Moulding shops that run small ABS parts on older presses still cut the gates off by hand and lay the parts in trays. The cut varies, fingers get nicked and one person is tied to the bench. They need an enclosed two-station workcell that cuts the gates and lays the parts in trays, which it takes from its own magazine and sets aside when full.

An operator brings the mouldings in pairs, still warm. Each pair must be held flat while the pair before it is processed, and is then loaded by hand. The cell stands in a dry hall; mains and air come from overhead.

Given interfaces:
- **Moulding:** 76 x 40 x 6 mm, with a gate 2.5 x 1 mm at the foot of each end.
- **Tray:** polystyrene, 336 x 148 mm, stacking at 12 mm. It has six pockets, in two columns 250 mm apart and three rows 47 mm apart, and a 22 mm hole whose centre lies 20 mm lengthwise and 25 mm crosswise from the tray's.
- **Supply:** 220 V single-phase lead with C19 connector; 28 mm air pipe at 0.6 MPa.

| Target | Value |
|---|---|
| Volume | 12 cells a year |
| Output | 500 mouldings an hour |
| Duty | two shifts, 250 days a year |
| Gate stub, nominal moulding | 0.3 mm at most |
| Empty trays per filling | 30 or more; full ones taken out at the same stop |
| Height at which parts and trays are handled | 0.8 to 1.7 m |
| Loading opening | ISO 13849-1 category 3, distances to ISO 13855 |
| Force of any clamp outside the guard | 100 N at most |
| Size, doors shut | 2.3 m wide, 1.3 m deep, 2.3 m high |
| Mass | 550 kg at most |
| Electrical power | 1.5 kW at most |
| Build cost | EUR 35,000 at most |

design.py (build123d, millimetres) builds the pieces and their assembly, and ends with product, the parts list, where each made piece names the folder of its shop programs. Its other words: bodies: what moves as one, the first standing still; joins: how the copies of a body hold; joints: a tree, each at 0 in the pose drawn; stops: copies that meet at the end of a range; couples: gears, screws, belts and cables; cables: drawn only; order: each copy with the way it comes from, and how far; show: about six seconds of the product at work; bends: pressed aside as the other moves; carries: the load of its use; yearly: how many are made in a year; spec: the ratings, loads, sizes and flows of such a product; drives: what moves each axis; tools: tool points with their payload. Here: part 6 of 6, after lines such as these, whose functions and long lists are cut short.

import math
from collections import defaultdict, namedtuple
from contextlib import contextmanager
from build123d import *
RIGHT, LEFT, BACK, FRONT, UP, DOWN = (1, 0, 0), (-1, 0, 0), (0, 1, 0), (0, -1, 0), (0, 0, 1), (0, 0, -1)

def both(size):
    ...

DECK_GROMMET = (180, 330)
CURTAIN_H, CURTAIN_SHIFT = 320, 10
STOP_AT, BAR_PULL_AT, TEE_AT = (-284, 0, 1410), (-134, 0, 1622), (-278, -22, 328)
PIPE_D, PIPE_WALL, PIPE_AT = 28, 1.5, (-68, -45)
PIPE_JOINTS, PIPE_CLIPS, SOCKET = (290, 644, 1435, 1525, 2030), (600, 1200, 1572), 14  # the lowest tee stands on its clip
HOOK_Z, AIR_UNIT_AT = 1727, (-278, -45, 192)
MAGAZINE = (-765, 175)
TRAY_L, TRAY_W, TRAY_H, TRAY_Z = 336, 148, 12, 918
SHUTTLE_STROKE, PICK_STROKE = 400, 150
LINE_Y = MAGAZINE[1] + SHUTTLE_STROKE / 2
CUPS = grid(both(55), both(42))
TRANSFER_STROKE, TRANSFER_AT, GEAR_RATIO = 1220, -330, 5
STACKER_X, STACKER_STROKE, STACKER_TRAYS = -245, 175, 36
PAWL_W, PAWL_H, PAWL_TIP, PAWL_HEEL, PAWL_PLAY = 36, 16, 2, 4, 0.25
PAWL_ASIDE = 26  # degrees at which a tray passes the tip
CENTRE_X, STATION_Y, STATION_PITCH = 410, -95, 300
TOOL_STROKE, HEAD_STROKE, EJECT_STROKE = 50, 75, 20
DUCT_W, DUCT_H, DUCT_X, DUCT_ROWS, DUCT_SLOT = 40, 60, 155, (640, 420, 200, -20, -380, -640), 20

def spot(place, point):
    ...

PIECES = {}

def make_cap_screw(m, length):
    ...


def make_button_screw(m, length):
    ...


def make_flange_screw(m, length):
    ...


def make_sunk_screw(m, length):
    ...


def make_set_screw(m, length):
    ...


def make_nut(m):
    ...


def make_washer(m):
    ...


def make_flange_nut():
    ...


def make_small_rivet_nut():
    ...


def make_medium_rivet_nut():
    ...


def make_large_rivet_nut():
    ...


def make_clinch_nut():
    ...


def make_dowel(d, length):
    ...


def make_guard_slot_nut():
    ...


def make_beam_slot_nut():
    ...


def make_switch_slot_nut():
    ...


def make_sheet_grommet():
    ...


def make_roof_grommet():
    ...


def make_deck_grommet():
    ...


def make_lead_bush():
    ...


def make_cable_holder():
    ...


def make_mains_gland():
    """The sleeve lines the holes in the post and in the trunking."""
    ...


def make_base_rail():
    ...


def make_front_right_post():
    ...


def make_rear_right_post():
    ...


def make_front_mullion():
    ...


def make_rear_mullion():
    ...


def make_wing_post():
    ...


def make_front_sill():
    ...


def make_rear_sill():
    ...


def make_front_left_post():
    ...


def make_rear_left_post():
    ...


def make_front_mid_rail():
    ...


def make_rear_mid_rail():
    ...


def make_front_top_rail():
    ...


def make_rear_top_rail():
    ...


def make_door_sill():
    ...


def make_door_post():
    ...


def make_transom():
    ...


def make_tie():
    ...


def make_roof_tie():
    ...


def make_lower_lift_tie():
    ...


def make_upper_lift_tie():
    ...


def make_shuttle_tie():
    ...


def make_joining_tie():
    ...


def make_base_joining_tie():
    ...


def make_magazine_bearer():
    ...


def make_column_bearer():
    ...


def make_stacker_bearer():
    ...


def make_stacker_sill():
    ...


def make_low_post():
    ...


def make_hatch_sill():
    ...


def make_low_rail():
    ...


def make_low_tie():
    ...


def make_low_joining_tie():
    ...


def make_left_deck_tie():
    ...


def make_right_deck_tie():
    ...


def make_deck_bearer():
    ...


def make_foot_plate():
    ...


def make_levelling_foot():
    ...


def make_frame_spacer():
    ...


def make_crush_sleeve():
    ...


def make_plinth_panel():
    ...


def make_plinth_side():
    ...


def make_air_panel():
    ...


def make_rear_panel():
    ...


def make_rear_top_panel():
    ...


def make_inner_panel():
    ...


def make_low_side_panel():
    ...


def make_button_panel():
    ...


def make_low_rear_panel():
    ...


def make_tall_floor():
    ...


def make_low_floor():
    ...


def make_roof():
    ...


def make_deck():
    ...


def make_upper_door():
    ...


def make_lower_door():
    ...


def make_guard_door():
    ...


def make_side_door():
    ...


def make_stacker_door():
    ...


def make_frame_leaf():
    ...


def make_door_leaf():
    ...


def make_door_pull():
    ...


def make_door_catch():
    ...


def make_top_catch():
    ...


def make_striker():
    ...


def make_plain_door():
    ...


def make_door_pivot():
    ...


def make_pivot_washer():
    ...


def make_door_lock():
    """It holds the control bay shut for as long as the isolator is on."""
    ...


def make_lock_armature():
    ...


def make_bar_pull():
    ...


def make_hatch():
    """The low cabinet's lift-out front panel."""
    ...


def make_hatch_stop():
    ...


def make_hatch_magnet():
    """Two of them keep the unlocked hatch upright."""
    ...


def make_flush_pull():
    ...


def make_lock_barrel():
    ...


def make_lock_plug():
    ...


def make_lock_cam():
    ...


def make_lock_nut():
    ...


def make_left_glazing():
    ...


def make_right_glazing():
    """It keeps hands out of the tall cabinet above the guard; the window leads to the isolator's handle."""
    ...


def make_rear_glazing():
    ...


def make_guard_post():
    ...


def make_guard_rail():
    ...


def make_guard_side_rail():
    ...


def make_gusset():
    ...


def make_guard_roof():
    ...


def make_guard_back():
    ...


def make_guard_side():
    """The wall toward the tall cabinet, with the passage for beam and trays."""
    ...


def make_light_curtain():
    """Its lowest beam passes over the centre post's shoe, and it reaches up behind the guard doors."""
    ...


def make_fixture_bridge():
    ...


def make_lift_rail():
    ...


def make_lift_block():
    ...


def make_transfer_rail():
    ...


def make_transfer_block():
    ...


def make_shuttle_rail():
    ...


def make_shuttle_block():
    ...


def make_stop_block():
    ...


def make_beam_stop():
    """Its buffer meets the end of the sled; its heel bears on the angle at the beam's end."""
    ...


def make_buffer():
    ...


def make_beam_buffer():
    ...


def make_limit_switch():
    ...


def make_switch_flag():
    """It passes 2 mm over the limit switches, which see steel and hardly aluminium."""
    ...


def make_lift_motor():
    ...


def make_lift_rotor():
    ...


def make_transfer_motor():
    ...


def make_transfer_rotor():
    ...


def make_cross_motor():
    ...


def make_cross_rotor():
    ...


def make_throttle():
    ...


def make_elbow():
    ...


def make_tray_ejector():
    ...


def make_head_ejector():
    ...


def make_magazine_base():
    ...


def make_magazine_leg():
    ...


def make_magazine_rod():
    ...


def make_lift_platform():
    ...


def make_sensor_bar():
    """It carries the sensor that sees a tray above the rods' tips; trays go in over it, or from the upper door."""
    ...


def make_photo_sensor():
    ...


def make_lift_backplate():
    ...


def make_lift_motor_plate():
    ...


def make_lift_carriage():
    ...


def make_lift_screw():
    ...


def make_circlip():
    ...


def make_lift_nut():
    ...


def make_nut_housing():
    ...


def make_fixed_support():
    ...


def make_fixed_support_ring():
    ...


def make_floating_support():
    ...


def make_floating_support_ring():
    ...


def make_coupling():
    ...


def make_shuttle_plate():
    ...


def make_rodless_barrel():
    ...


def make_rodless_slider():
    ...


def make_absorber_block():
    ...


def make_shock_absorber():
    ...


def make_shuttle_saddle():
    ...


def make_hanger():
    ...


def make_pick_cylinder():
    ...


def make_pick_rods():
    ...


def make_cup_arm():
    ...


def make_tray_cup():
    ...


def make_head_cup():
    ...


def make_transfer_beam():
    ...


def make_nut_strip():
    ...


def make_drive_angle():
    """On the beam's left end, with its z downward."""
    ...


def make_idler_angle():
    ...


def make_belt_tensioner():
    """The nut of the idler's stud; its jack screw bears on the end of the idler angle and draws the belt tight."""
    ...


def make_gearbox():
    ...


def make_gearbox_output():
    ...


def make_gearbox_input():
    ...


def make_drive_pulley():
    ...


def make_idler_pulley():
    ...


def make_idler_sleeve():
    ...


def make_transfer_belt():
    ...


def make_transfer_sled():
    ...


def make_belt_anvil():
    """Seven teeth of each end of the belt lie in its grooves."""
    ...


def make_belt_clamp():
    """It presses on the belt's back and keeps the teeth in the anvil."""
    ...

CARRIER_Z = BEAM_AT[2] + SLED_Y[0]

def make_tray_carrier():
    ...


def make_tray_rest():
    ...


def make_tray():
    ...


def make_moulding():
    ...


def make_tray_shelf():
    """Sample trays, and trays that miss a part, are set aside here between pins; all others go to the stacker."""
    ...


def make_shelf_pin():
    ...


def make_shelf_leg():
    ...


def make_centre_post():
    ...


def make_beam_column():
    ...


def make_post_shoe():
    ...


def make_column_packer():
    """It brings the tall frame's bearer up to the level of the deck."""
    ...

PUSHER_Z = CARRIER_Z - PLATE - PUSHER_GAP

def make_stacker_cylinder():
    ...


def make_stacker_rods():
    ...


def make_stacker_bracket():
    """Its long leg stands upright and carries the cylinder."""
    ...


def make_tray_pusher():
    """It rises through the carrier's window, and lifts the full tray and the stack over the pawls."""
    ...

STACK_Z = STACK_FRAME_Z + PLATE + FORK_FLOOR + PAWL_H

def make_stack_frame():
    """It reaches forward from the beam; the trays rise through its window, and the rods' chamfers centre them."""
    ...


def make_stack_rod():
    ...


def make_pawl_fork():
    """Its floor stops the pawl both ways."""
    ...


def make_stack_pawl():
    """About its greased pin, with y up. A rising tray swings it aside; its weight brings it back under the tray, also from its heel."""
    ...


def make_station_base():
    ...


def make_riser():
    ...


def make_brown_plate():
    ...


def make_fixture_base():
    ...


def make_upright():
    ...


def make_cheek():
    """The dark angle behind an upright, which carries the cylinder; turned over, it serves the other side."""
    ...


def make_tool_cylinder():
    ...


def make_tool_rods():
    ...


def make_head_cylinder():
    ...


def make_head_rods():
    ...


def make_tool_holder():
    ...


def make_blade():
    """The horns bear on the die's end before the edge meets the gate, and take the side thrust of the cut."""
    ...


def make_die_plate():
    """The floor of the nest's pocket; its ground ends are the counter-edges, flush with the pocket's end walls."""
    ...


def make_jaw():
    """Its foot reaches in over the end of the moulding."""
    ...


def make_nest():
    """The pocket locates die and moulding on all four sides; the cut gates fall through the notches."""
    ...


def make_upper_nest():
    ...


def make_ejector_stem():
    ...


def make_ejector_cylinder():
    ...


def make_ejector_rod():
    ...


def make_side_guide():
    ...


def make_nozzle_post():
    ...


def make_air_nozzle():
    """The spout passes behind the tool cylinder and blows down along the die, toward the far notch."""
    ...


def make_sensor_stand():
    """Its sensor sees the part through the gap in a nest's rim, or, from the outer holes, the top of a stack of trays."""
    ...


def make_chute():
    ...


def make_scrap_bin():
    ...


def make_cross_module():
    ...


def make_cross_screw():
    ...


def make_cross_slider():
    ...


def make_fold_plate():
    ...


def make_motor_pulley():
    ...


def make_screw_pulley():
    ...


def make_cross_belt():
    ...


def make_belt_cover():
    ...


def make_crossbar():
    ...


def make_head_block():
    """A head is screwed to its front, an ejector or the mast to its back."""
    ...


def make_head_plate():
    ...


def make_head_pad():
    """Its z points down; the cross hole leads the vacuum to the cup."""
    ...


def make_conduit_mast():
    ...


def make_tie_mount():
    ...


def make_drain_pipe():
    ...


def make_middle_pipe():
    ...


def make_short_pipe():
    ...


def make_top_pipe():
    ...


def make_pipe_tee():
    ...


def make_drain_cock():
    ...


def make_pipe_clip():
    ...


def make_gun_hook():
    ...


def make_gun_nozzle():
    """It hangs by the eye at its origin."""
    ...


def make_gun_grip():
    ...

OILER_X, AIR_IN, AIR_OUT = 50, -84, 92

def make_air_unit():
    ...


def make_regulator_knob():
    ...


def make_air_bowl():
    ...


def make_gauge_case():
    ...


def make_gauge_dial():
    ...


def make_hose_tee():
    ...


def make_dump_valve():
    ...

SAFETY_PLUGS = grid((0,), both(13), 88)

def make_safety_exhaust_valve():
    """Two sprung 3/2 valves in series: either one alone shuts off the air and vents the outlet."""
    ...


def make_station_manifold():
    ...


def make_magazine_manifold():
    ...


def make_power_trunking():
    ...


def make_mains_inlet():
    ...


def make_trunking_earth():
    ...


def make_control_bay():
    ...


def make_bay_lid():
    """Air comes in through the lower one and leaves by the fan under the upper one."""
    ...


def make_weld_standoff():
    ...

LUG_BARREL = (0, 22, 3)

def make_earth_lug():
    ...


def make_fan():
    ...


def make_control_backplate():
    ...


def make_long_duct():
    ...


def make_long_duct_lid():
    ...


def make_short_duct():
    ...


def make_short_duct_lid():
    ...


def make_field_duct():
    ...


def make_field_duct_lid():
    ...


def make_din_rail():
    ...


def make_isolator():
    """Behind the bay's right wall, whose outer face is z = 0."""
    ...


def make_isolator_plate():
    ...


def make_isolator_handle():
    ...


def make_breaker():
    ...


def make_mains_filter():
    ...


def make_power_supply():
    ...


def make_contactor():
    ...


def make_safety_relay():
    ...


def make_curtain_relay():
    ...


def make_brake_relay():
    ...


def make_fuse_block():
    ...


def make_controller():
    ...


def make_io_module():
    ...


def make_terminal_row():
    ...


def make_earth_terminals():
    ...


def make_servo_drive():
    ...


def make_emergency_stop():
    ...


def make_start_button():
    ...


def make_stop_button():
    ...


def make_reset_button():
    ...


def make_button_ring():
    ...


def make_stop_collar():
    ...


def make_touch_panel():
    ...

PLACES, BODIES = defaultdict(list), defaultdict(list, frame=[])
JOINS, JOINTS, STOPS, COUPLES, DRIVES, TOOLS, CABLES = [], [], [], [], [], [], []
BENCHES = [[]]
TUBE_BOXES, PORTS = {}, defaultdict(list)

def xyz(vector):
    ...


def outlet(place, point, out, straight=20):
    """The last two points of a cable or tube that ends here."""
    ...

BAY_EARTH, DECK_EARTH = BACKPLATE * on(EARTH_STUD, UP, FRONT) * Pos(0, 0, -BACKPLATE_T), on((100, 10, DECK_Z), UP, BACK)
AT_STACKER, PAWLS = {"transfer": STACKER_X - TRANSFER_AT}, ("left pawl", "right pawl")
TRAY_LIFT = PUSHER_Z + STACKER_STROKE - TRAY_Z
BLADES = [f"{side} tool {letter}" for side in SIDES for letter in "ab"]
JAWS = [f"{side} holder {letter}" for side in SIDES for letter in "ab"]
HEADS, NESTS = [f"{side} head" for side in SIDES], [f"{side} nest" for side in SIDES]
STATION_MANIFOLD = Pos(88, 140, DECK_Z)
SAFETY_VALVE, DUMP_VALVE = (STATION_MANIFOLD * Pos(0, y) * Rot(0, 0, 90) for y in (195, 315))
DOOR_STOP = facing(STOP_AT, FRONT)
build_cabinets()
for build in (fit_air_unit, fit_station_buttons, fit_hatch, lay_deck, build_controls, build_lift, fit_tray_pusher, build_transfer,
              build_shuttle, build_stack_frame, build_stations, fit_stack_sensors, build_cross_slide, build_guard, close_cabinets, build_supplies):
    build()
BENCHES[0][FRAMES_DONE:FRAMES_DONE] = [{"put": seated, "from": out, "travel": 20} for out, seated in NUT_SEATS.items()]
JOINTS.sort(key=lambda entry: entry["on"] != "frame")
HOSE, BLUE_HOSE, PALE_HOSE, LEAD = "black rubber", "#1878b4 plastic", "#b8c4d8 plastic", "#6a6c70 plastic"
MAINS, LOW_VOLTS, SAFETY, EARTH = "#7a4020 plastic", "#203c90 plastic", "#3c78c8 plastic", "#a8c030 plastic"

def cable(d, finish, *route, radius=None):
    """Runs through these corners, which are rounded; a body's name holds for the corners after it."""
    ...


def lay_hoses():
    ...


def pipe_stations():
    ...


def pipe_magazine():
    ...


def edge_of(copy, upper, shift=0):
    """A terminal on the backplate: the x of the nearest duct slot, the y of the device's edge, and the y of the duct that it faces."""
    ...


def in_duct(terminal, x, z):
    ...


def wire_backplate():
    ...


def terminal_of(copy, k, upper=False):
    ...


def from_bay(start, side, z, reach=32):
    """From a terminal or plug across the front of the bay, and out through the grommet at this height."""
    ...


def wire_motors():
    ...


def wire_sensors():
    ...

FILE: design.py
def wire_stop_circuit():
    left, right, front_side, rear_side, upper, lower, rear, stacker, plain = (
        sorted((outlet(place, (x, 7, 14), UP, 16) for x in both(15)), key=lambda end: end[0].X + end[0].Y) for place in PLACES["Door catch"])
    relay = [terminal_of("Safety relay-1", k, upper_row) for upper_row in (False, True) for k in range(5)]
    cable(4, LEAD, relay[5], (relay[5].X, 90, relay[5].Z), (-430, 90, relay[5].Z), (-430, 70, 1180),
          "plain door", (-390, 30, 1180), (-390, 30, STOP_AT[2]), *outlet(DOOR_STOP, (0, 0, -40), DOWN))
    duct = in_duct(edge_of("Safety relay-1", False), DUCT_X, 48)
    cable(3, LEAD, *duct, (duct[2].X, duct[2].Y, plain[1][0].Z), *plain[1], radius=12)
    out = from_bay(relay[0], LEFT, 1290, 55)
    cable(3, LEAD, *out, (out[-1].X, 20, out[-1].Z), (out[-1].X, 20, upper[1][0].Z), *upper[1])
    cable(3, LEAD, *upper[0][::-1], (-516, 62, upper[0][0].Z), (-516, 62, lower[1][0].Z), *lower[1])
    out = from_bay(relay[1], LEFT, 1290, 45)
    cable(3, LEAD, *out, (out[-1].X, 690, out[-1].Z), (-520, 695, rear[1][0].Z), *rear[1])
    high, low = rear[0][0], stacker[0][0]
    cable(3, LEAD, *rear[0][::-1], (high.X, 700, high.Z), (-455, 700, high.Z), (-455, 700, low.Z), *stacker[0])
    out, x, y, z = from_bay(relay[2], RIGHT, 960, 115), 70, -320, 1310
    cable(3, LEAD, *out, (x, out[-1].Y, z), (x, y, z), (300, y, z), *left[0])
    cable(3, LEAD, *left[1][::-1], *right[0])
    cable(3, LEAD, *right[1][::-1], (560, y, z), (826, -300, z), (826, -300, front_side[0][0].Z), *front_side[0])
    cable(3, LEAD, *front_side[1][::-1], *rear_side[0])
    sender, receiver = (spot(place, (CURTAIN_SHIFT, 0, 12)) + Vector(0, 0, CURTAIN_H / 2) for place in PLACES["Light curtain"])
    for k, end in enumerate((sender, receiver)):
        out, x, z = from_bay(terminal_of("Curtain relay-1", k), RIGHT, 960, 122 + 5 * k), 77 + 5 * k, 1292 - 5 * k
        cable(4, LEAD, *out, (x, out[-1].Y, z), *[(x, -290, z), (end.X, -290, z)] * k, (end.X, end.Y, z), end)
    out, end = from_bay(terminal_of("Curtain relay-1", 3), RIGHT, 910, 90), outlet(STATION_MANIFOLD, (-22, 0, 11), LEFT, 21)
    cable(4, SAFETY, *out, *end)
    gx, gy = DECK_GROMMET
    for k, (start, end) in enumerate(zip((terminal_of("Controller-1", 8, upper=True), relay[7], relay[3]), PORTS["buttons"])):
        out, (x, y, _) = from_bay(start, RIGHT, 910, 98 + 5 * k), Vector(gx, gy) + Vector(0, -9.5).rotate(Axis.Z, 40 * (k - 1))
        z = CARRIER_Z - 45 + 5 * k  # under the way of the tray carrier
        cable(4, LEAD, *out, (out[-1].X, 270, z), (x, y, z), (x, y, end[0].Z), (end[0].X - 5 * k, y, end[0].Z), end[0] - Vector(5 * k, 0), end[1])
    out, end = from_bay(relay[9], RIGHT, 910, 93), outlet(DUMP_VALVE, (-11, 0, 88), UP, 20)
    cable(4, LEAD, *out, (out[-1].X, 250, end[0].Z), *end)
    for k, plug in enumerate(SAFETY_PLUGS):  # each takes one output to its coil, and its spool's switch back to the feedback loop
        out, end = from_bay(terminal_of("Curtain relay-1", 2 + 2 * k), RIGHT, 910, 118 - 5 * k), outlet(SAFETY_VALVE, plug, UP, 20)
        cable(4, SAFETY, *out, (out[-1].X, 250, end[0].Z), *end)
    out, lug = from_bay(terminal_of("Earth terminals-1", 2, upper=True), RIGHT, 960, 94), outlet(DECK_EARTH, LUG_BARREL, BACK, 27)
    cable(4, EARTH, *out, (lug[0].X, lug[0].Y, 880), *lug, radius=16)


for lay in (lay_hoses, pipe_stations, pipe_magazine, wire_backplate, wire_motors, wire_sensors, wire_stop_circuit):
    lay()


def copies(name, piece):
    return [place * piece for place in PLACES[name]]


if __name__ == "__main__":
    assembly = Compound(children=[
        *copies("Flange nut", make_flange_nut()),  # Flange nut
        *copies("Small rivet nut", make_small_rivet_nut()),  # Small rivet nut
        *copies("Medium rivet nut", make_medium_rivet_nut()),  # Medium rivet nut
        *copies("Large rivet nut", make_large_rivet_nut()),  # Large rivet nut
        *copies("Clinch nut", make_clinch_nut()),  # Clinch nut
        *copies("Guard slot nut", make_guard_slot_nut()),  # Guard slot nut
        *copies("Beam slot nut", make_beam_slot_nut()),  # Beam slot nut
        *copies("Switch slot nut", make_switch_slot_nut()),  # Switch slot nut
        *copies("Sheet grommet", make_sheet_grommet()),  # Sheet grommet
        *copies("Roof grommet", make_roof_grommet()),  # Roof grommet
        *copies("Deck grommet", make_deck_grommet()),  # Deck grommet
        *copies("Lead bush", make_lead_bush()),  # Lead bush
        *copies("Cable holder", make_cable_holder()),  # Cable holder
        *copies("Mains gland", make_mains_gland()),  # Mains gland
        *copies("Base rail", make_base_rail()),  # Base rail
        *copies("Front right post", make_front_right_post()),  # Front right post
        *copies("Rear right post", make_rear_right_post()),  # Rear right post
        *copies("Front mullion", make_front_mullion()),  # Front mullion
        *copies("Rear mullion", make_rear_mullion()),  # Rear mullion
        *copies("Wing post", make_wing_post()),  # Wing post
        *copies("Front sill", make_front_sill()),  # Front sill
        *copies("Rear sill", make_rear_sill()),  # Rear sill
        *copies("Front left post", make_front_left_post()),  # Front left post
        *copies("Rear left post", make_rear_left_post()),  # Rear left post
        *copies("Front mid rail", make_front_mid_rail()),  # Front mid rail
        *copies("Rear mid rail", make_rear_mid_rail()),  # Rear mid rail
        *copies("Front top rail", make_front_top_rail()),  # Front top rail
        *copies("Rear top rail", make_rear_top_rail()),  # Rear top rail
        *copies("Door sill", make_door_sill()),  # Door sill
        *copies("Door post", make_door_post()),  # Door post
        *copies("Transom", make_transom()),  # Transom
        *copies("Tie", make_tie()),  # Tie
        *copies("Roof tie", make_roof_tie()),  # Roof tie
        *copies("Lower lift tie", make_lower_lift_tie()),  # Lower lift tie
        *copies("Upper lift tie", make_upper_lift_tie()),  # Upper lift tie
        *copies("Shuttle tie", make_shuttle_tie()),  # Shuttle tie
        *copies("Joining tie", make_joining_tie()),  # Joining tie
        *copies("Base joining tie", make_base_joining_tie()),  # Base joining tie
        *copies("Magazine bearer", make_magazine_bearer()),  # Magazine bearer
        *copies("Column bearer", make_column_bearer()),  # Column bearer
        *copies("Stacker bearer", make_stacker_bearer()),  # Stacker bearer
        *copies("Stacker sill", make_stacker_sill()),  # Stacker sill
        *copies("Low post", make_low_post()),  # Low post
        *copies("Hatch sill", make_hatch_sill()),  # Hatch sill
        *copies("Low rail", make_low_rail()),  # Low rail
        *copies("Low tie", make_low_tie()),  # Low tie
        *copies("Low joining tie", make_low_joining_tie()),  # Low joining tie
        *copies("Left deck tie", make_left_deck_tie()),  # Left deck tie
        *copies("Right deck tie", make_right_deck_tie()),  # Right deck tie
        *copies("Deck bearer", make_deck_bearer()),  # Deck bearer
        *copies("Foot plate", make_foot_plate()),  # Foot plate
        *copies("Levelling foot", make_levelling_foot()),  # Levelling foot
        *copies("Frame spacer", make_frame_spacer()),  # Frame spacer
        *copies("Crush sleeve", make_crush_sleeve()),  # Crush sleeve
        *copies("Plinth panel", make_plinth_panel()),  # Plinth panel
        *copies("Plinth side", make_plinth_side()),  # Plinth side
        *copies("Air panel", make_air_panel()),  # Air panel
        *copies("Rear panel", make_rear_panel()),  # Rear panel
        *copies("Rear top panel", make_rear_top_panel()),  # Rear top panel
        *copies("Inner panel", make_inner_panel()),  # Inner panel
        *copies("Low side panel", make_low_side_panel()),  # Low side panel
        *copies("Button panel", make_button_panel()),  # Button panel
        *copies("Low rear panel", make_low_rear_panel()),  # Low rear panel
        *copies("Tall floor", make_tall_floor()),  # Tall floor
        *copies("Low floor", make_low_floor()),  # Low floor
        *copies("Roof", make_roof()),  # Roof
        *copies("Deck", make_deck()),  # Deck
        *copies("Upper door", make_upper_door()),  # Upper door
        *copies("Lower door", make_lower_door()),  # Lower door
        *copies("Guard door", make_guard_door()),  # Guard door
        *copies("Side door", make_side_door()),  # Side door
        *copies("Stacker door", make_stacker_door()),  # Stacker door
        *copies("Frame leaf", make_frame_leaf()),  # Frame leaf
        *copies("Door leaf", make_door_leaf()),  # Door leaf
        *copies("Door pull", make_door_pull()),  # Door pull
        *copies("Door catch", make_door_catch()),  # Door catch
        *copies("Top catch", make_top_catch()),  # Top catch
        *copies("Striker", make_striker()),  # Striker
        *copies("Plain door", make_plain_door()),  # Plain door
        *copies("Door pivot", make_door_pivot()),  # Door pivot
        *copies("Pivot washer", make_pivot_washer()),  # Pivot washer
        *copies("Door lock", make_door_lock()),  # Door lock
        *copies("Lock armature", make_lock_armature()),  # Lock armature
        *copies("Bar pull", make_bar_pull()),  # Bar pull
        *copies("Hatch", make_hatch()),  # Hatch
        *copies("Hatch stop", make_hatch_stop()),  # Hatch stop
        *copies("Hatch magnet", make_hatch_magnet()),  # Hatch magnet
        *copies("Flush pull", make_flush_pull()),  # Flush pull
        *copies("Lock barrel", make_lock_barrel()),  # Lock barrel
        *copies("Lock plug", make_lock_plug()),  # Lock plug
        *copies("Lock cam", make_lock_cam()),  # Lock cam
        *copies("Lock nut", make_lock_nut()),  # Lock nut
        *copies("Left glazing", make_left_glazing()),  # Left glazing
        *copies("Right glazing", make_right_glazing()),  # Right glazing
        *copies("Rear glazing", make_rear_glazing()),  # Rear glazing
        *copies("Guard post", make_guard_post()),  # Guard post
        *copies("Guard rail", make_guard_rail()),  # Guard rail
        *copies("Guard side rail", make_guard_side_rail()),  # Guard side rail
        *copies("Gusset", make_gusset()),  # Gusset
        *copies("Guard roof", make_guard_roof()),  # Guard roof
        *copies("Guard back", make_guard_back()),  # Guard back
        *copies("Guard side", make_guard_side()),  # Guard side
        *copies("Light curtain", make_light_curtain()),  # Light curtain
        *copies("Fixture bridge", make_fixture_bridge()),  # Fixture bridge
        *copies("Lift rail", make_lift_rail()),  # Lift rail
        *copies("Lift block", make_lift_block()),  # Lift block
        *copies("Transfer rail", make_transfer_rail()),  # Transfer rail
        *copies("Transfer block", make_transfer_block()),  # Transfer block
        *copies("Shuttle rail", make_shuttle_rail()),  # Shuttle rail
        *copies("Shuttle block", make_shuttle_block()),  # Shuttle block
        *copies("Stop block", make_stop_block()),  # Stop block
        *copies("Beam stop", make_beam_stop()),  # Beam stop
        *copies("Buffer", make_buffer()),  # Buffer
        *copies("Beam buffer", make_beam_buffer()),  # Beam buffer
        *copies("Limit switch", make_limit_switch()),  # Limit switch
        *copies("Switch flag", make_switch_flag()),  # Switch flag
        *copies("Lift motor", make_lift_motor()),  # Lift motor
        *copies("Lift rotor", make_lift_rotor()),  # Lift rotor
        *copies("Transfer motor", make_transfer_motor()),  # Transfer motor
        *copies("Transfer rotor", make_transfer_rotor()),  # Transfer rotor
        *copies("Cross motor", make_cross_motor()),  # Cross motor
        *copies("Cross rotor", make_cross_rotor()),  # Cross rotor
        *copies("Throttle", make_throttle()),  # Throttle
        *copies("Elbow", make_elbow()),  # Elbow
        *copies("Tray ejector", make_tray_ejector()),  # Tray ejector
        *copies("Head ejector", make_head_ejector()),  # Head ejector
        *copies("Magazine base", make_magazine_base()),  # Magazine base
        *copies("Magazine leg", make_magazine_leg()),  # Magazine leg
        *copies("Magazine rod", make_magazine_rod()),  # Magazine rod
        *copies("Lift platform", make_lift_platform()),  # Lift platform
        *copies("Sensor bar", make_sensor_bar()),  # Sensor bar
        *copies("Photo sensor", make_photo_sensor()),  # Photo sensor
        *copies("Lift backplate", make_lift_backplate()),  # Lift backplate
        *copies("Lift motor plate", make_lift_motor_plate()),  # Lift motor plate
        *copies("Lift carriage", make_lift_carriage()),  # Lift carriage
        *copies("Lift screw", make_lift_screw()),  # Lift screw
        *copies("Circlip", make_circlip()),  # Circlip
        *copies("Lift nut", make_lift_nut()),  # Lift nut
        *copies("Nut housing", make_nut_housing()),  # Nut housing
        *copies("Fixed support", make_fixed_support()),  # Fixed support
        *copies("Fixed support ring", make_fixed_support_ring()),  # Fixed support ring
        *copies("Floating support", make_floating_support()),  # Floating support
        *copies("Floating support ring", make_floating_support_ring()),  # Floating support ring
        *copies("Coupling", make_coupling()),  # Coupling
        *copies("Shuttle plate", make_shuttle_plate()),  # Shuttle plate
        *copies("Rodless barrel", make_rodless_barrel()),  # Rodless barrel
        *copies("Rodless slider", make_rodless_slider()),  # Rodless slider
        *copies("Absorber block", make_absorber_block()),  # Absorber block
        *copies("Shock absorber", make_shock_absorber()),  # Shock absorber
        *copies("Shuttle saddle", make_shuttle_saddle()),  # Shuttle saddle
        *copies("Hanger", make_hanger()),  # Hanger
        *copies("Pick cylinder", make_pick_cylinder()),  # Pick cylinder
        *copies("Pick rods", make_pick_rods()),  # Pick rods
        *copies("Cup arm", make_cup_arm()),  # Cup arm
        *copies("Tray cup", make_tray_cup()),  # Tray cup
        *copies("Head cup", make_head_cup()),  # Head cup
        *copies("Transfer beam", make_transfer_beam()),  # Transfer beam
        *copies("Nut strip", make_nut_strip()),  # Nut strip
        *copies("Drive angle", make_drive_angle()),  # Drive angle
        *copies("Idler angle", make_idler_angle()),  # Idler angle
        *copies("Belt tensioner", make_belt_tensioner()),  # Belt tensioner
        *copies("Gearbox", make_gearbox()),  # Gearbox
        *copies("Gearbox output", make_gearbox_output()),  # Gearbox output
        *copies("Gearbox input", make_gearbox_input()),  # Gearbox input
        *copies("Drive pulley", make_drive_pulley()),  # Drive pulley
        *copies("Idler pulley", make_idler_pulley()),  # Idler pulley
        *copies("Idler sleeve", make_idler_sleeve()),  # Idler sleeve
        *copies("Transfer belt", make_transfer_belt()),  # Transfer belt
        *copies("Transfer sled", make_transfer_sled()),  # Transfer sled
        *copies("Belt anvil", make_belt_anvil()),  # Belt anvil
        *copies("Belt clamp", make_belt_clamp()),  # Belt clamp
        *copies("Tray carrier", make_tray_carrier()),  # Tray carrier
        *copies("Tray rest", make_tray_rest()),  # Tray rest
        *copies("Tray", make_tray()),  # Tray
        *copies("Moulding", make_moulding()),  # Moulding
        *copies("Tray shelf", make_tray_shelf()),  # Tray shelf
        *copies("Shelf pin", make_shelf_pin()),  # Shelf pin
        *copies("Shelf leg", make_shelf_leg()),  # Shelf leg
        *copies("Centre post", make_centre_post()),  # Centre post
        *copies("Beam column", make_beam_column()),  # Beam column
        *copies("Post shoe", make_post_shoe()),  # Post shoe
        *copies("Column packer", make_column_packer()),  # Column packer
        *copies("Stacker cylinder", make_stacker_cylinder()),  # Stacker cylinder
        *copies("Stacker rods", make_stacker_rods()),  # Stacker rods
        *copies("Stacker bracket", make_stacker_bracket()),  # Stacker bracket
        *copies("Tray pusher", make_tray_pusher()),  # Tray pusher
        *copies("Stack frame", make_stack_frame()),  # Stack frame
        *copies("Stack rod", make_stack_rod()),  # Stack rod
        *copies("Pawl fork", make_pawl_fork()),  # Pawl fork
        *copies("Stack pawl", make_stack_pawl()),  # Stack pawl
        *copies("Station base", make_station_base()),  # Station base
        *copies("Riser", make_riser()),  # Riser
        *copies("Brown plate", make_brown_plate()),  # Brown plate
        *copies("Fixture base", make_fixture_base()),  # Fixture base
        *copies("Upright", make_upright()),  # Upright
        *copies("Cheek", make_cheek()),  # Cheek
        *copies("Tool cylinder", make_tool_cylinder()),  # Tool cylinder
        *copies("Tool rods", make_tool_rods()),  # Tool rods
        *copies("Head cylinder", make_head_cylinder()),  # Head cylinder
        *copies("Head rods", make_head_rods()),  # Head rods
        *copies("Tool holder", make_tool_holder()),  # Tool holder
        *copies("Blade", make_blade()),  # Blade
        *copies("Die plate", make_die_plate()),  # Die plate
        *copies("Jaw", make_jaw()),  # Jaw
        *copies("Nest", make_nest()),  # Nest
        *copies("Upper nest", make_upper_nest()),  # Upper nest
        *copies("Ejector stem", make_ejector_stem()),  # Ejector stem
        *copies("Ejector cylinder", make_ejector_cylinder()),  # Ejector cylinder
        *copies("Ejector rod", make_ejector_rod()),  # Ejector rod
        *copies("Side guide", make_side_guide()),  # Side guide
        *copies("Nozzle post", make_nozzle_post()),  # Nozzle post
        *copies("Air nozzle", make_air_nozzle()),  # Air nozzle
        *copies("Sensor stand", make_sensor_stand()),  # Sensor stand
        *copies("Chute", make_chute()),  # Chute
        *copies("Scrap bin", make_scrap_bin()),  # Scrap bin
        *copies("Cross module", make_cross_module()),  # Cross module
        *copies("Cross screw", make_cross_screw()),  # Cross screw
        *copies("Cross slider", make_cross_slider()),  # Cross slider
        *copies("Fold plate", make_fold_plate()),  # Fold plate
        *copies("Motor pulley", make_motor_pulley()),  # Motor pulley
        *copies("Screw pulley", make_screw_pulley()),  # Screw pulley
        *copies("Cross belt", make_cross_belt()),  # Cross belt
        *copies("Belt cover", make_belt_cover()),  # Belt cover
        *copies("Crossbar", make_crossbar()),  # Crossbar
        *copies("Head block", make_head_block()),  # Head block
        *copies("Head plate", make_head_plate()),  # Head plate
        *copies("Head pad", make_head_pad()),  # Head pad
        *copies("Conduit mast", make_conduit_mast()),  # Conduit mast
        *copies("Tie mount", make_tie_mount()),  # Tie mount
        *copies("Drain pipe", make_drain_pipe()),  # Drain pipe
        *copies("Middle pipe", make_middle_pipe()),  # Middle pipe
        *copies("Short pipe", make_short_pipe()),  # Short pipe
        *copies("Top pipe", make_top_pipe()),  # Top pipe
        *copies("Pipe tee", make_pipe_tee()),  # Pipe tee
        *copies("Drain cock", make_drain_cock()),  # Drain cock
        *copies("Pipe clip", make_pipe_clip()),  # Pipe clip
        *copies("Gun hook", make_gun_hook()),  # Gun hook
        *copies("Gun nozzle", make_gun_nozzle()),  # Gun nozzle
        *copies("Gun grip", make_gun_grip()),  # Gun grip
        *copies("Air unit", make_air_unit()),  # Air unit
        *copies("Regulator knob", make_regulator_knob()),  # Regulator knob
        *copies("Air bowl", make_air_bowl()),  # Air bowl
        *copies("Gauge case", make_gauge_case()),  # Gauge case
        *copies("Gauge dial", make_gauge_dial()),  # Gauge dial
        *copies("Hose tee", make_hose_tee()),  # Hose tee
        *copies("Dump valve", make_dump_valve()),  # Dump valve
        *copies("Safety exhaust valve", make_safety_exhaust_valve()),  # Safety exhaust valve
        *copies("Station manifold", make_station_manifold()),  # Station manifold
        *copies("Magazine manifold", make_magazine_manifold()),  # Magazine manifold
        *copies("Power trunking", make_power_trunking()),  # Power trunking
        *copies("Mains inlet", make_mains_inlet()),  # Mains inlet
        *copies("Trunking earth", make_trunking_earth()),  # Trunking earth
        *copies("Control bay", make_control_bay()),  # Control bay
        *copies("Bay lid", make_bay_lid()),  # Bay lid
        *copies("Weld standoff", make_weld_standoff()),  # Weld standoff
        *copies("Earth lug", make_earth_lug()),  # Earth lug
        *copies("Fan", make_fan()),  # Fan
        *copies("Control backplate", make_control_backplate()),  # Control backplate
        *copies("Long duct", make_long_duct()),  # Long duct
        *copies("Long duct lid", make_long_duct_lid()),  # Long duct lid
        *copies("Short duct", make_short_duct()),  # Short duct
        *copies("Short duct lid", make_short_duct_lid()),  # Short duct lid
        *copies("Field duct", make_field_duct()),  # Field duct
        *copies("Field duct lid", make_field_duct_lid()),  # Field duct lid
        *copies("Din rail", make_din_rail()),  # Din rail
        *copies("Isolator", make_isolator()),  # Isolator
        *copies("Isolator plate", make_isolator_plate()),  # Isolator plate
        *copies("Isolator handle", make_isolator_handle()),  # Isolator handle
        *copies("Breaker", make_breaker()),  # Breaker
        *copies("Mains filter", make_mains_filter()),  # Mains filter
        *copies("Power supply", make_power_supply()),  # Power supply
        *copies("Contactor", make_contactor()),  # Contactor
        *copies("Safety relay", make_safety_relay()),  # Safety relay
        *copies("Curtain relay", make_curtain_relay()),  # Curtain relay
        *copies("Brake relay", make_brake_relay()),  # Brake relay
        *copies("Fuse block", make_fuse_block()),  # Fuse block
        *copies("Controller", make_controller()),  # Controller
        *copies("Io module", make_io_module()),  # Io module
        *copies("Terminal row", make_terminal_row()),  # Terminal row
        *copies("Earth terminals", make_earth_terminals()),  # Earth terminals
        *copies("Servo drive", make_servo_drive()),  # Servo drive
        *copies("Emergency stop", make_emergency_stop()),  # Emergency stop
        *copies("Start button", make_start_button()),  # Start button
        *copies("Stop button", make_stop_button()),  # Stop button
        *copies("Reset button", make_reset_button()),  # Reset button
        *copies("Button ring", make_button_ring()),  # Button ring
        *copies("Stop collar", make_stop_collar()),  # Stop collar
        *copies("Touch panel", make_touch_panel()),  # Touch panel
        *copies("Button screw M4x10", make_button_screw(4, 10)),  # Button screw M4x10
        *copies("Button screw M4x35", make_button_screw(4, 35)),  # Button screw M4x35
        *copies("Button screw M4x6", make_button_screw(4, 6)),  # Button screw M4x6
        *copies("Button screw M4x8", make_button_screw(4, 8)),  # Button screw M4x8
        *copies("Button screw M5x12", make_button_screw(5, 12)),  # Button screw M5x12
        *copies("Button screw M5x16", make_button_screw(5, 16)),  # Button screw M5x16
        *copies("Button screw M5x8", make_button_screw(5, 8)),  # Button screw M5x8
        *copies("Button screw M8x50", make_button_screw(8, 50)),  # Button screw M8x50
        *copies("Cap screw M4x10", make_cap_screw(4, 10)),  # Cap screw M4x10
        *copies("Cap screw M4x12", make_cap_screw(4, 12)),  # Cap screw M4x12
        *copies("Cap screw M4x16", make_cap_screw(4, 16)),  # Cap screw M4x16
        *copies("Cap screw M4x20", make_cap_screw(4, 20)),  # Cap screw M4x20
        *copies("Cap screw M4x25", make_cap_screw(4, 25)),  # Cap screw M4x25
        *copies("Cap screw M4x30", make_cap_screw(4, 30)),  # Cap screw M4x30
        *copies("Cap screw M4x40", make_cap_screw(4, 40)),  # Cap screw M4x40
        *copies("Cap screw M5x12", make_cap_screw(5, 12)),  # Cap screw M5x12
        *copies("Cap screw M5x16", make_cap_screw(5, 16)),  # Cap screw M5x16
        *copies("Cap screw M5x20", make_cap_screw(5, 20)),  # Cap screw M5x20
        *copies("Cap screw M5x25", make_cap_screw(5, 25)),  # Cap screw M5x25
        *copies("Cap screw M5x30", make_cap_screw(5, 30)),  # Cap screw M5x30
        *copies("Cap screw M5x35", make_cap_screw(5, 35)),  # Cap screw M5x35
        *copies("Cap screw M5x40", make_cap_screw(5, 40)),  # Cap screw M5x40
        *copies("Cap screw M5x45", make_cap_screw(5, 45)),  # Cap screw M5x45
        *copies("Cap screw M5x50", make_cap_screw(5, 50)),  # Cap screw M5x50
        *copies("Cap screw M6x20", make_cap_screw(6, 20)),  # Cap screw M6x20
        *copies("Cap screw M6x25", make_cap_screw(6, 25)),  # Cap screw M6x25
        *copies("Cap screw M6x30", make_cap_screw(6, 30)),  # Cap screw M6x30
        *copies("Cap screw M6x40", make_cap_screw(6, 40)),  # Cap screw M6x40
        *copies("Cap screw M6x45", make_cap_screw(6, 45)),  # Cap screw M6x45
        *copies("Cap screw M6x60", make_cap_screw(6, 60)),  # Cap screw M6x60
        *copies("Cap screw M6x70", make_cap_screw(6, 70)),  # Cap screw M6x70
        *copies("Cap screw M6x90", make_cap_screw(6, 90)),  # Cap screw M6x90
        *copies("Cap screw M8x12", make_cap_screw(8, 12)),  # Cap screw M8x12
        *copies("Cap screw M8x120", make_cap_screw(8, 120)),  # Cap screw M8x120
        *copies("Cap screw M8x20", make_cap_screw(8, 20)),  # Cap screw M8x20
        *copies("Cap screw M8x25", make_cap_screw(8, 25)),  # Cap screw M8x25
        *copies("Cap screw M8x35", make_cap_screw(8, 35)),  # Cap screw M8x35
        *copies("Cap screw M8x50", make_cap_screw(8, 50)),  # Cap screw M8x50
        *copies("Cap screw M8x90", make_cap_screw(8, 90)),  # Cap screw M8x90
        *copies("Dowel 4x16", make_dowel(4, 16)),  # Dowel 4x16
        *copies("Dowel 8x35", make_dowel(8, 35)),  # Dowel 8x35
        *copies("Dowel 8x60", make_dowel(8, 60)),  # Dowel 8x60
        *copies("Flange screw M4x10", make_flange_screw(4, 10)),  # Flange screw M4x10
        *copies("Flange screw M4x12", make_flange_screw(4, 12)),  # Flange screw M4x12
        *copies("Flange screw M4x16", make_flange_screw(4, 16)),  # Flange screw M4x16
        *copies("Flange screw M5x16", make_flange_screw(5, 16)),  # Flange screw M5x16
        *copies("Nut M10", make_nut(10)),  # Nut M10
        *copies("Nut M16", make_nut(16)),  # Nut M16
        *copies("Nut M5", make_nut(5)),  # Nut M5
        *copies("Nut M8", make_nut(8)),  # Nut M8
        *copies("Set screw M4x10", make_set_screw(4, 10)),  # Set screw M4x10
        *copies("Set screw M4x6", make_set_screw(4, 6)),  # Set screw M4x6
        *copies("Set screw M4x8", make_set_screw(4, 8)),  # Set screw M4x8
        *copies("Sunk screw M4x10", make_sunk_screw(4, 10)),  # Sunk screw M4x10
        *copies("Sunk screw M4x12", make_sunk_screw(4, 12)),  # Sunk screw M4x12
        *copies("Sunk screw M4x16", make_sunk_screw(4, 16)),  # Sunk screw M4x16
        *copies("Sunk screw M5x20", make_sunk_screw(5, 20)),  # Sunk screw M5x20
        *copies("Sunk screw M6x20", make_sunk_screw(6, 20)),  # Sunk screw M6x20
        *copies("Sunk screw M6x25", make_sunk_screw(6, 25)),  # Sunk screw M6x25
        *copies("Sunk screw M6x35", make_sunk_screw(6, 35)),  # Sunk screw M6x35
        *copies("Sunk screw M6x40", make_sunk_screw(6, 40)),  # Sunk screw M6x40
        *copies("Washer M5", make_washer(5)),  # Washer M5
        *copies("Washer M6", make_washer(6)),  # Washer M6
        *copies("Washer M8", make_washer(8)),  # Washer M8
    ])


FRONT_DOORS = ["upper door", "lower door", "left guard door", "right guard door"]


def each(names, value):
    return dict.fromkeys(names, value)


product = {
    "name": "Enclosed two-station workcell with tray magazine",
    "yearly": 12,
    "pieces": PIECES,
    "bodies": BODIES,
    "joins": JOINS,
    "joints": JOINTS,
    "stops": STOPS,
    "couples": COUPLES,
    "bends": [[f"Tray cup-{k + 1}", "Tray-1"] for k in range(len(CUPS))],
    "drives": DRIVES,
    "tools": TOOLS,

    # 220 V, 16 A, from the inlet on the trunking: isolator, with its padlockable handle outside the bay, filter, three breakers.
    #   The first feeds the 24 V supply; the second the drives' control circuits, which stay live in a stop and keep the encoders'
    #   count; the third, through two contactors in series, the power stages of three servo drives (2.8 A each, 8.5 A peak).
    #   Each drive has a 4 x 0.75 mm2 motor cable and an encoder cable to its motor: lift, transfer, cross slide.
    # Earth: the inlet's third pin goes to a terminal on the trunking, and past the isolator unswitched to the earth terminals;
    #   from them to filter, supply, drives, and a stud each on the bay, the plain door and the deck.
    # 24 V, 10 A, from the supply through eight fuses of 2 A: controller with touch panel, each bus module with its manifold, both
    #   safety relays with the contactor coils and curtain, terminal row, brake, fan, and the lock that holds the plain door while
    #   the isolator is on. The brake's 24 V passes the brake relay to the lift drive's motor plug and two more cores of that cable;
    #   the relay needs both the safety relay and the drive's brake output. Cylinder, limit, part, stack, shelf, stacker and vacuum
    #   sensors plug into the manifolds. The sensor over the rods, start and stop buttons and touch panel go to the controller.
    #   The dump valve's pressure switch plugs into the station manifold: below 0.5 MPa the controller alarms and starts no move.
    # Stop circuit, two channels: two emergency stops and nine door switches feed the safety relay. It drops the brake relay, the
    #   curtain relay and the dump valve at once and, when the axes have stopped, safe torque off and both contactors, until reset.
    # Loading, ISO 13849-1 category 3: both outputs of the light curtain feed the curtain relay. That cuts the coils of the station
    #   manifold's 5/3 valves and, by one contact and one cable each, both coils of the safety exhaust valve, which shuts off and
    #   vents that manifold; after a quick stop it takes the torque off transfer and cross slide. Both spools' switches lie in the
    #   relay's feedback loop: if one sticks, the other vents and the relay doesn't come on again. Tools, nests and heads are
    #   throttled at their valves' exhausts and not at their ports, so that a stuck 5/3 valve vents the driving side freely.
    #   Mains and the magazine's air stay on, check valves hold the heads' vacuum, and the start button beside the opening begins the
    #   next cycle. All stops within 0.08 s: ISO 13855 asks 160 mm, and heads, nests and tools come no nearer than 170, 173 and 196.
    # Air, 0.6 MPa: drop pipe, tee, air unit, dump valve; from there to the magazine manifold, and through the safety exhaust valve to
    #   the station manifold, which also works the stacker; 4 mm tube to each cylinder port, ejector and the shuttle's brake.
    #   Each ejector has two 3/2 valves and two tubes: one draws the vacuum, the other blows it off behind the holding check valve.
    #   The upper holders have 0.2 MPa. The pick goes down at 0.1 MPa, and lets go of a tray where its position
    #   sensor finds that it has landed. Its check valve is opened by a pilot tube at 0.6 MPa, from the twin of the brake's valve.
    #   The transfer moves only while the stacker's lower reed switch is made.
    # Filling: the controller halts the lift only where the next empty tray goes in at 0.8 m or higher. 18 trays go in; the doors are
    #   then shut to lower the lift, and 15 more follow.
    "cables": CABLES,
    "order": BENCHES[0],
    "show": [
        {"move": {"shuttle": -SHUTTLE_STROKE / 2, "transfer": MAGAZINE[0] - TRANSFER_AT, "lift": 388}, "seconds": 4},
        {"move": {"pick": PICK_STROKE}, "seconds": 0.5},
        {"move": {"pick": 0}, "seconds": 0.5},
        {"move": {"shuttle": 0}, "seconds": 0.7},
        {"move": {"pick": PICK_STROKE}, "seconds": 0.5},
        {"move": {"pick": 0}, "seconds": 0.5},
        {"move": {**each(BLADES + JAWS, TOOL_STROKE), "transfer": 715}, "seconds": 1.6},
        # The nests lift the mouldings against the heads, which hold them down on the dies for the cut
        {"move": {**each(NESTS, EJECT_STROKE), **each(HEADS, HEAD_STROKE)}, "seconds": 0.5},
        {"move": each(BLADES + JAWS, 0), "seconds": 0.5},
        {"move": each(HEADS, 0), "seconds": 0.5},
        {"move": {**each(NESTS, 0), "cross": LINE_Y - STATION_Y}, "seconds": 1.6},
        {"move": {"left head": HEAD_STROKE}, "seconds": 0.3},
        {"move": {"left head": 0}, "seconds": 0.3},
        {"move": {"transfer": 765}, "seconds": 0.2},
        {"move": {"right head": HEAD_STROKE}, "seconds": 0.3},
        {"move": {"right head": 0}, "seconds": 0.3},
        {"move": {"cross": 0, **AT_STACKER}, "seconds": 1.6},
        # The pusher lifts the full tray past the pawls, and leaves it on them
        {"move": {"stacker": TRAY_Z - PUSHER_Z}, "seconds": 0.3},
        {"move": {"stacker": STACK_Z - PAWL_H - TRAY_H - PUSHER_Z, "tray": STACK_Z - PAWL_H - TRAY_H - TRAY_Z, **each(PAWLS, PAWL_ASIDE)},
         "seconds": 0.6},
        {"move": {"stacker": STACKER_STROKE, "tray": TRAY_LIFT}, "seconds": 0.4},
        {"move": each(PAWLS, 0), "seconds": 0.1},
        {"move": {"stacker": STACK_Z - PUSHER_Z, "tray": STACK_Z - TRAY_Z}, "seconds": 0.2},
        {"move": {"stacker": 0}, "seconds": 1.1},
        {"move": each(FRONT_DOORS, 95), "seconds": 0.7},
        {"move": each(FRONT_DOORS, 0), "seconds": 0.7},
    ],
    "carries": [{"on": ["Lift platform-1"], "newtons": 150}, {"on": ["Stack pawl-1", "Stack pawl-2"], "newtons": 205}],
    "spec": {
        "grams": 480000,
        "volts": 220,
        "watts": 1500,
        "flows": [{"of": "air", "bar": 6, "in": (*PIPE_AT, PIPE_JOINTS[-1] + 30), "out": xyz(Vector(AIR_UNIT_AT) + Vector(AIR_OUT - 3, 0)), "bore": 7}],
    },
}
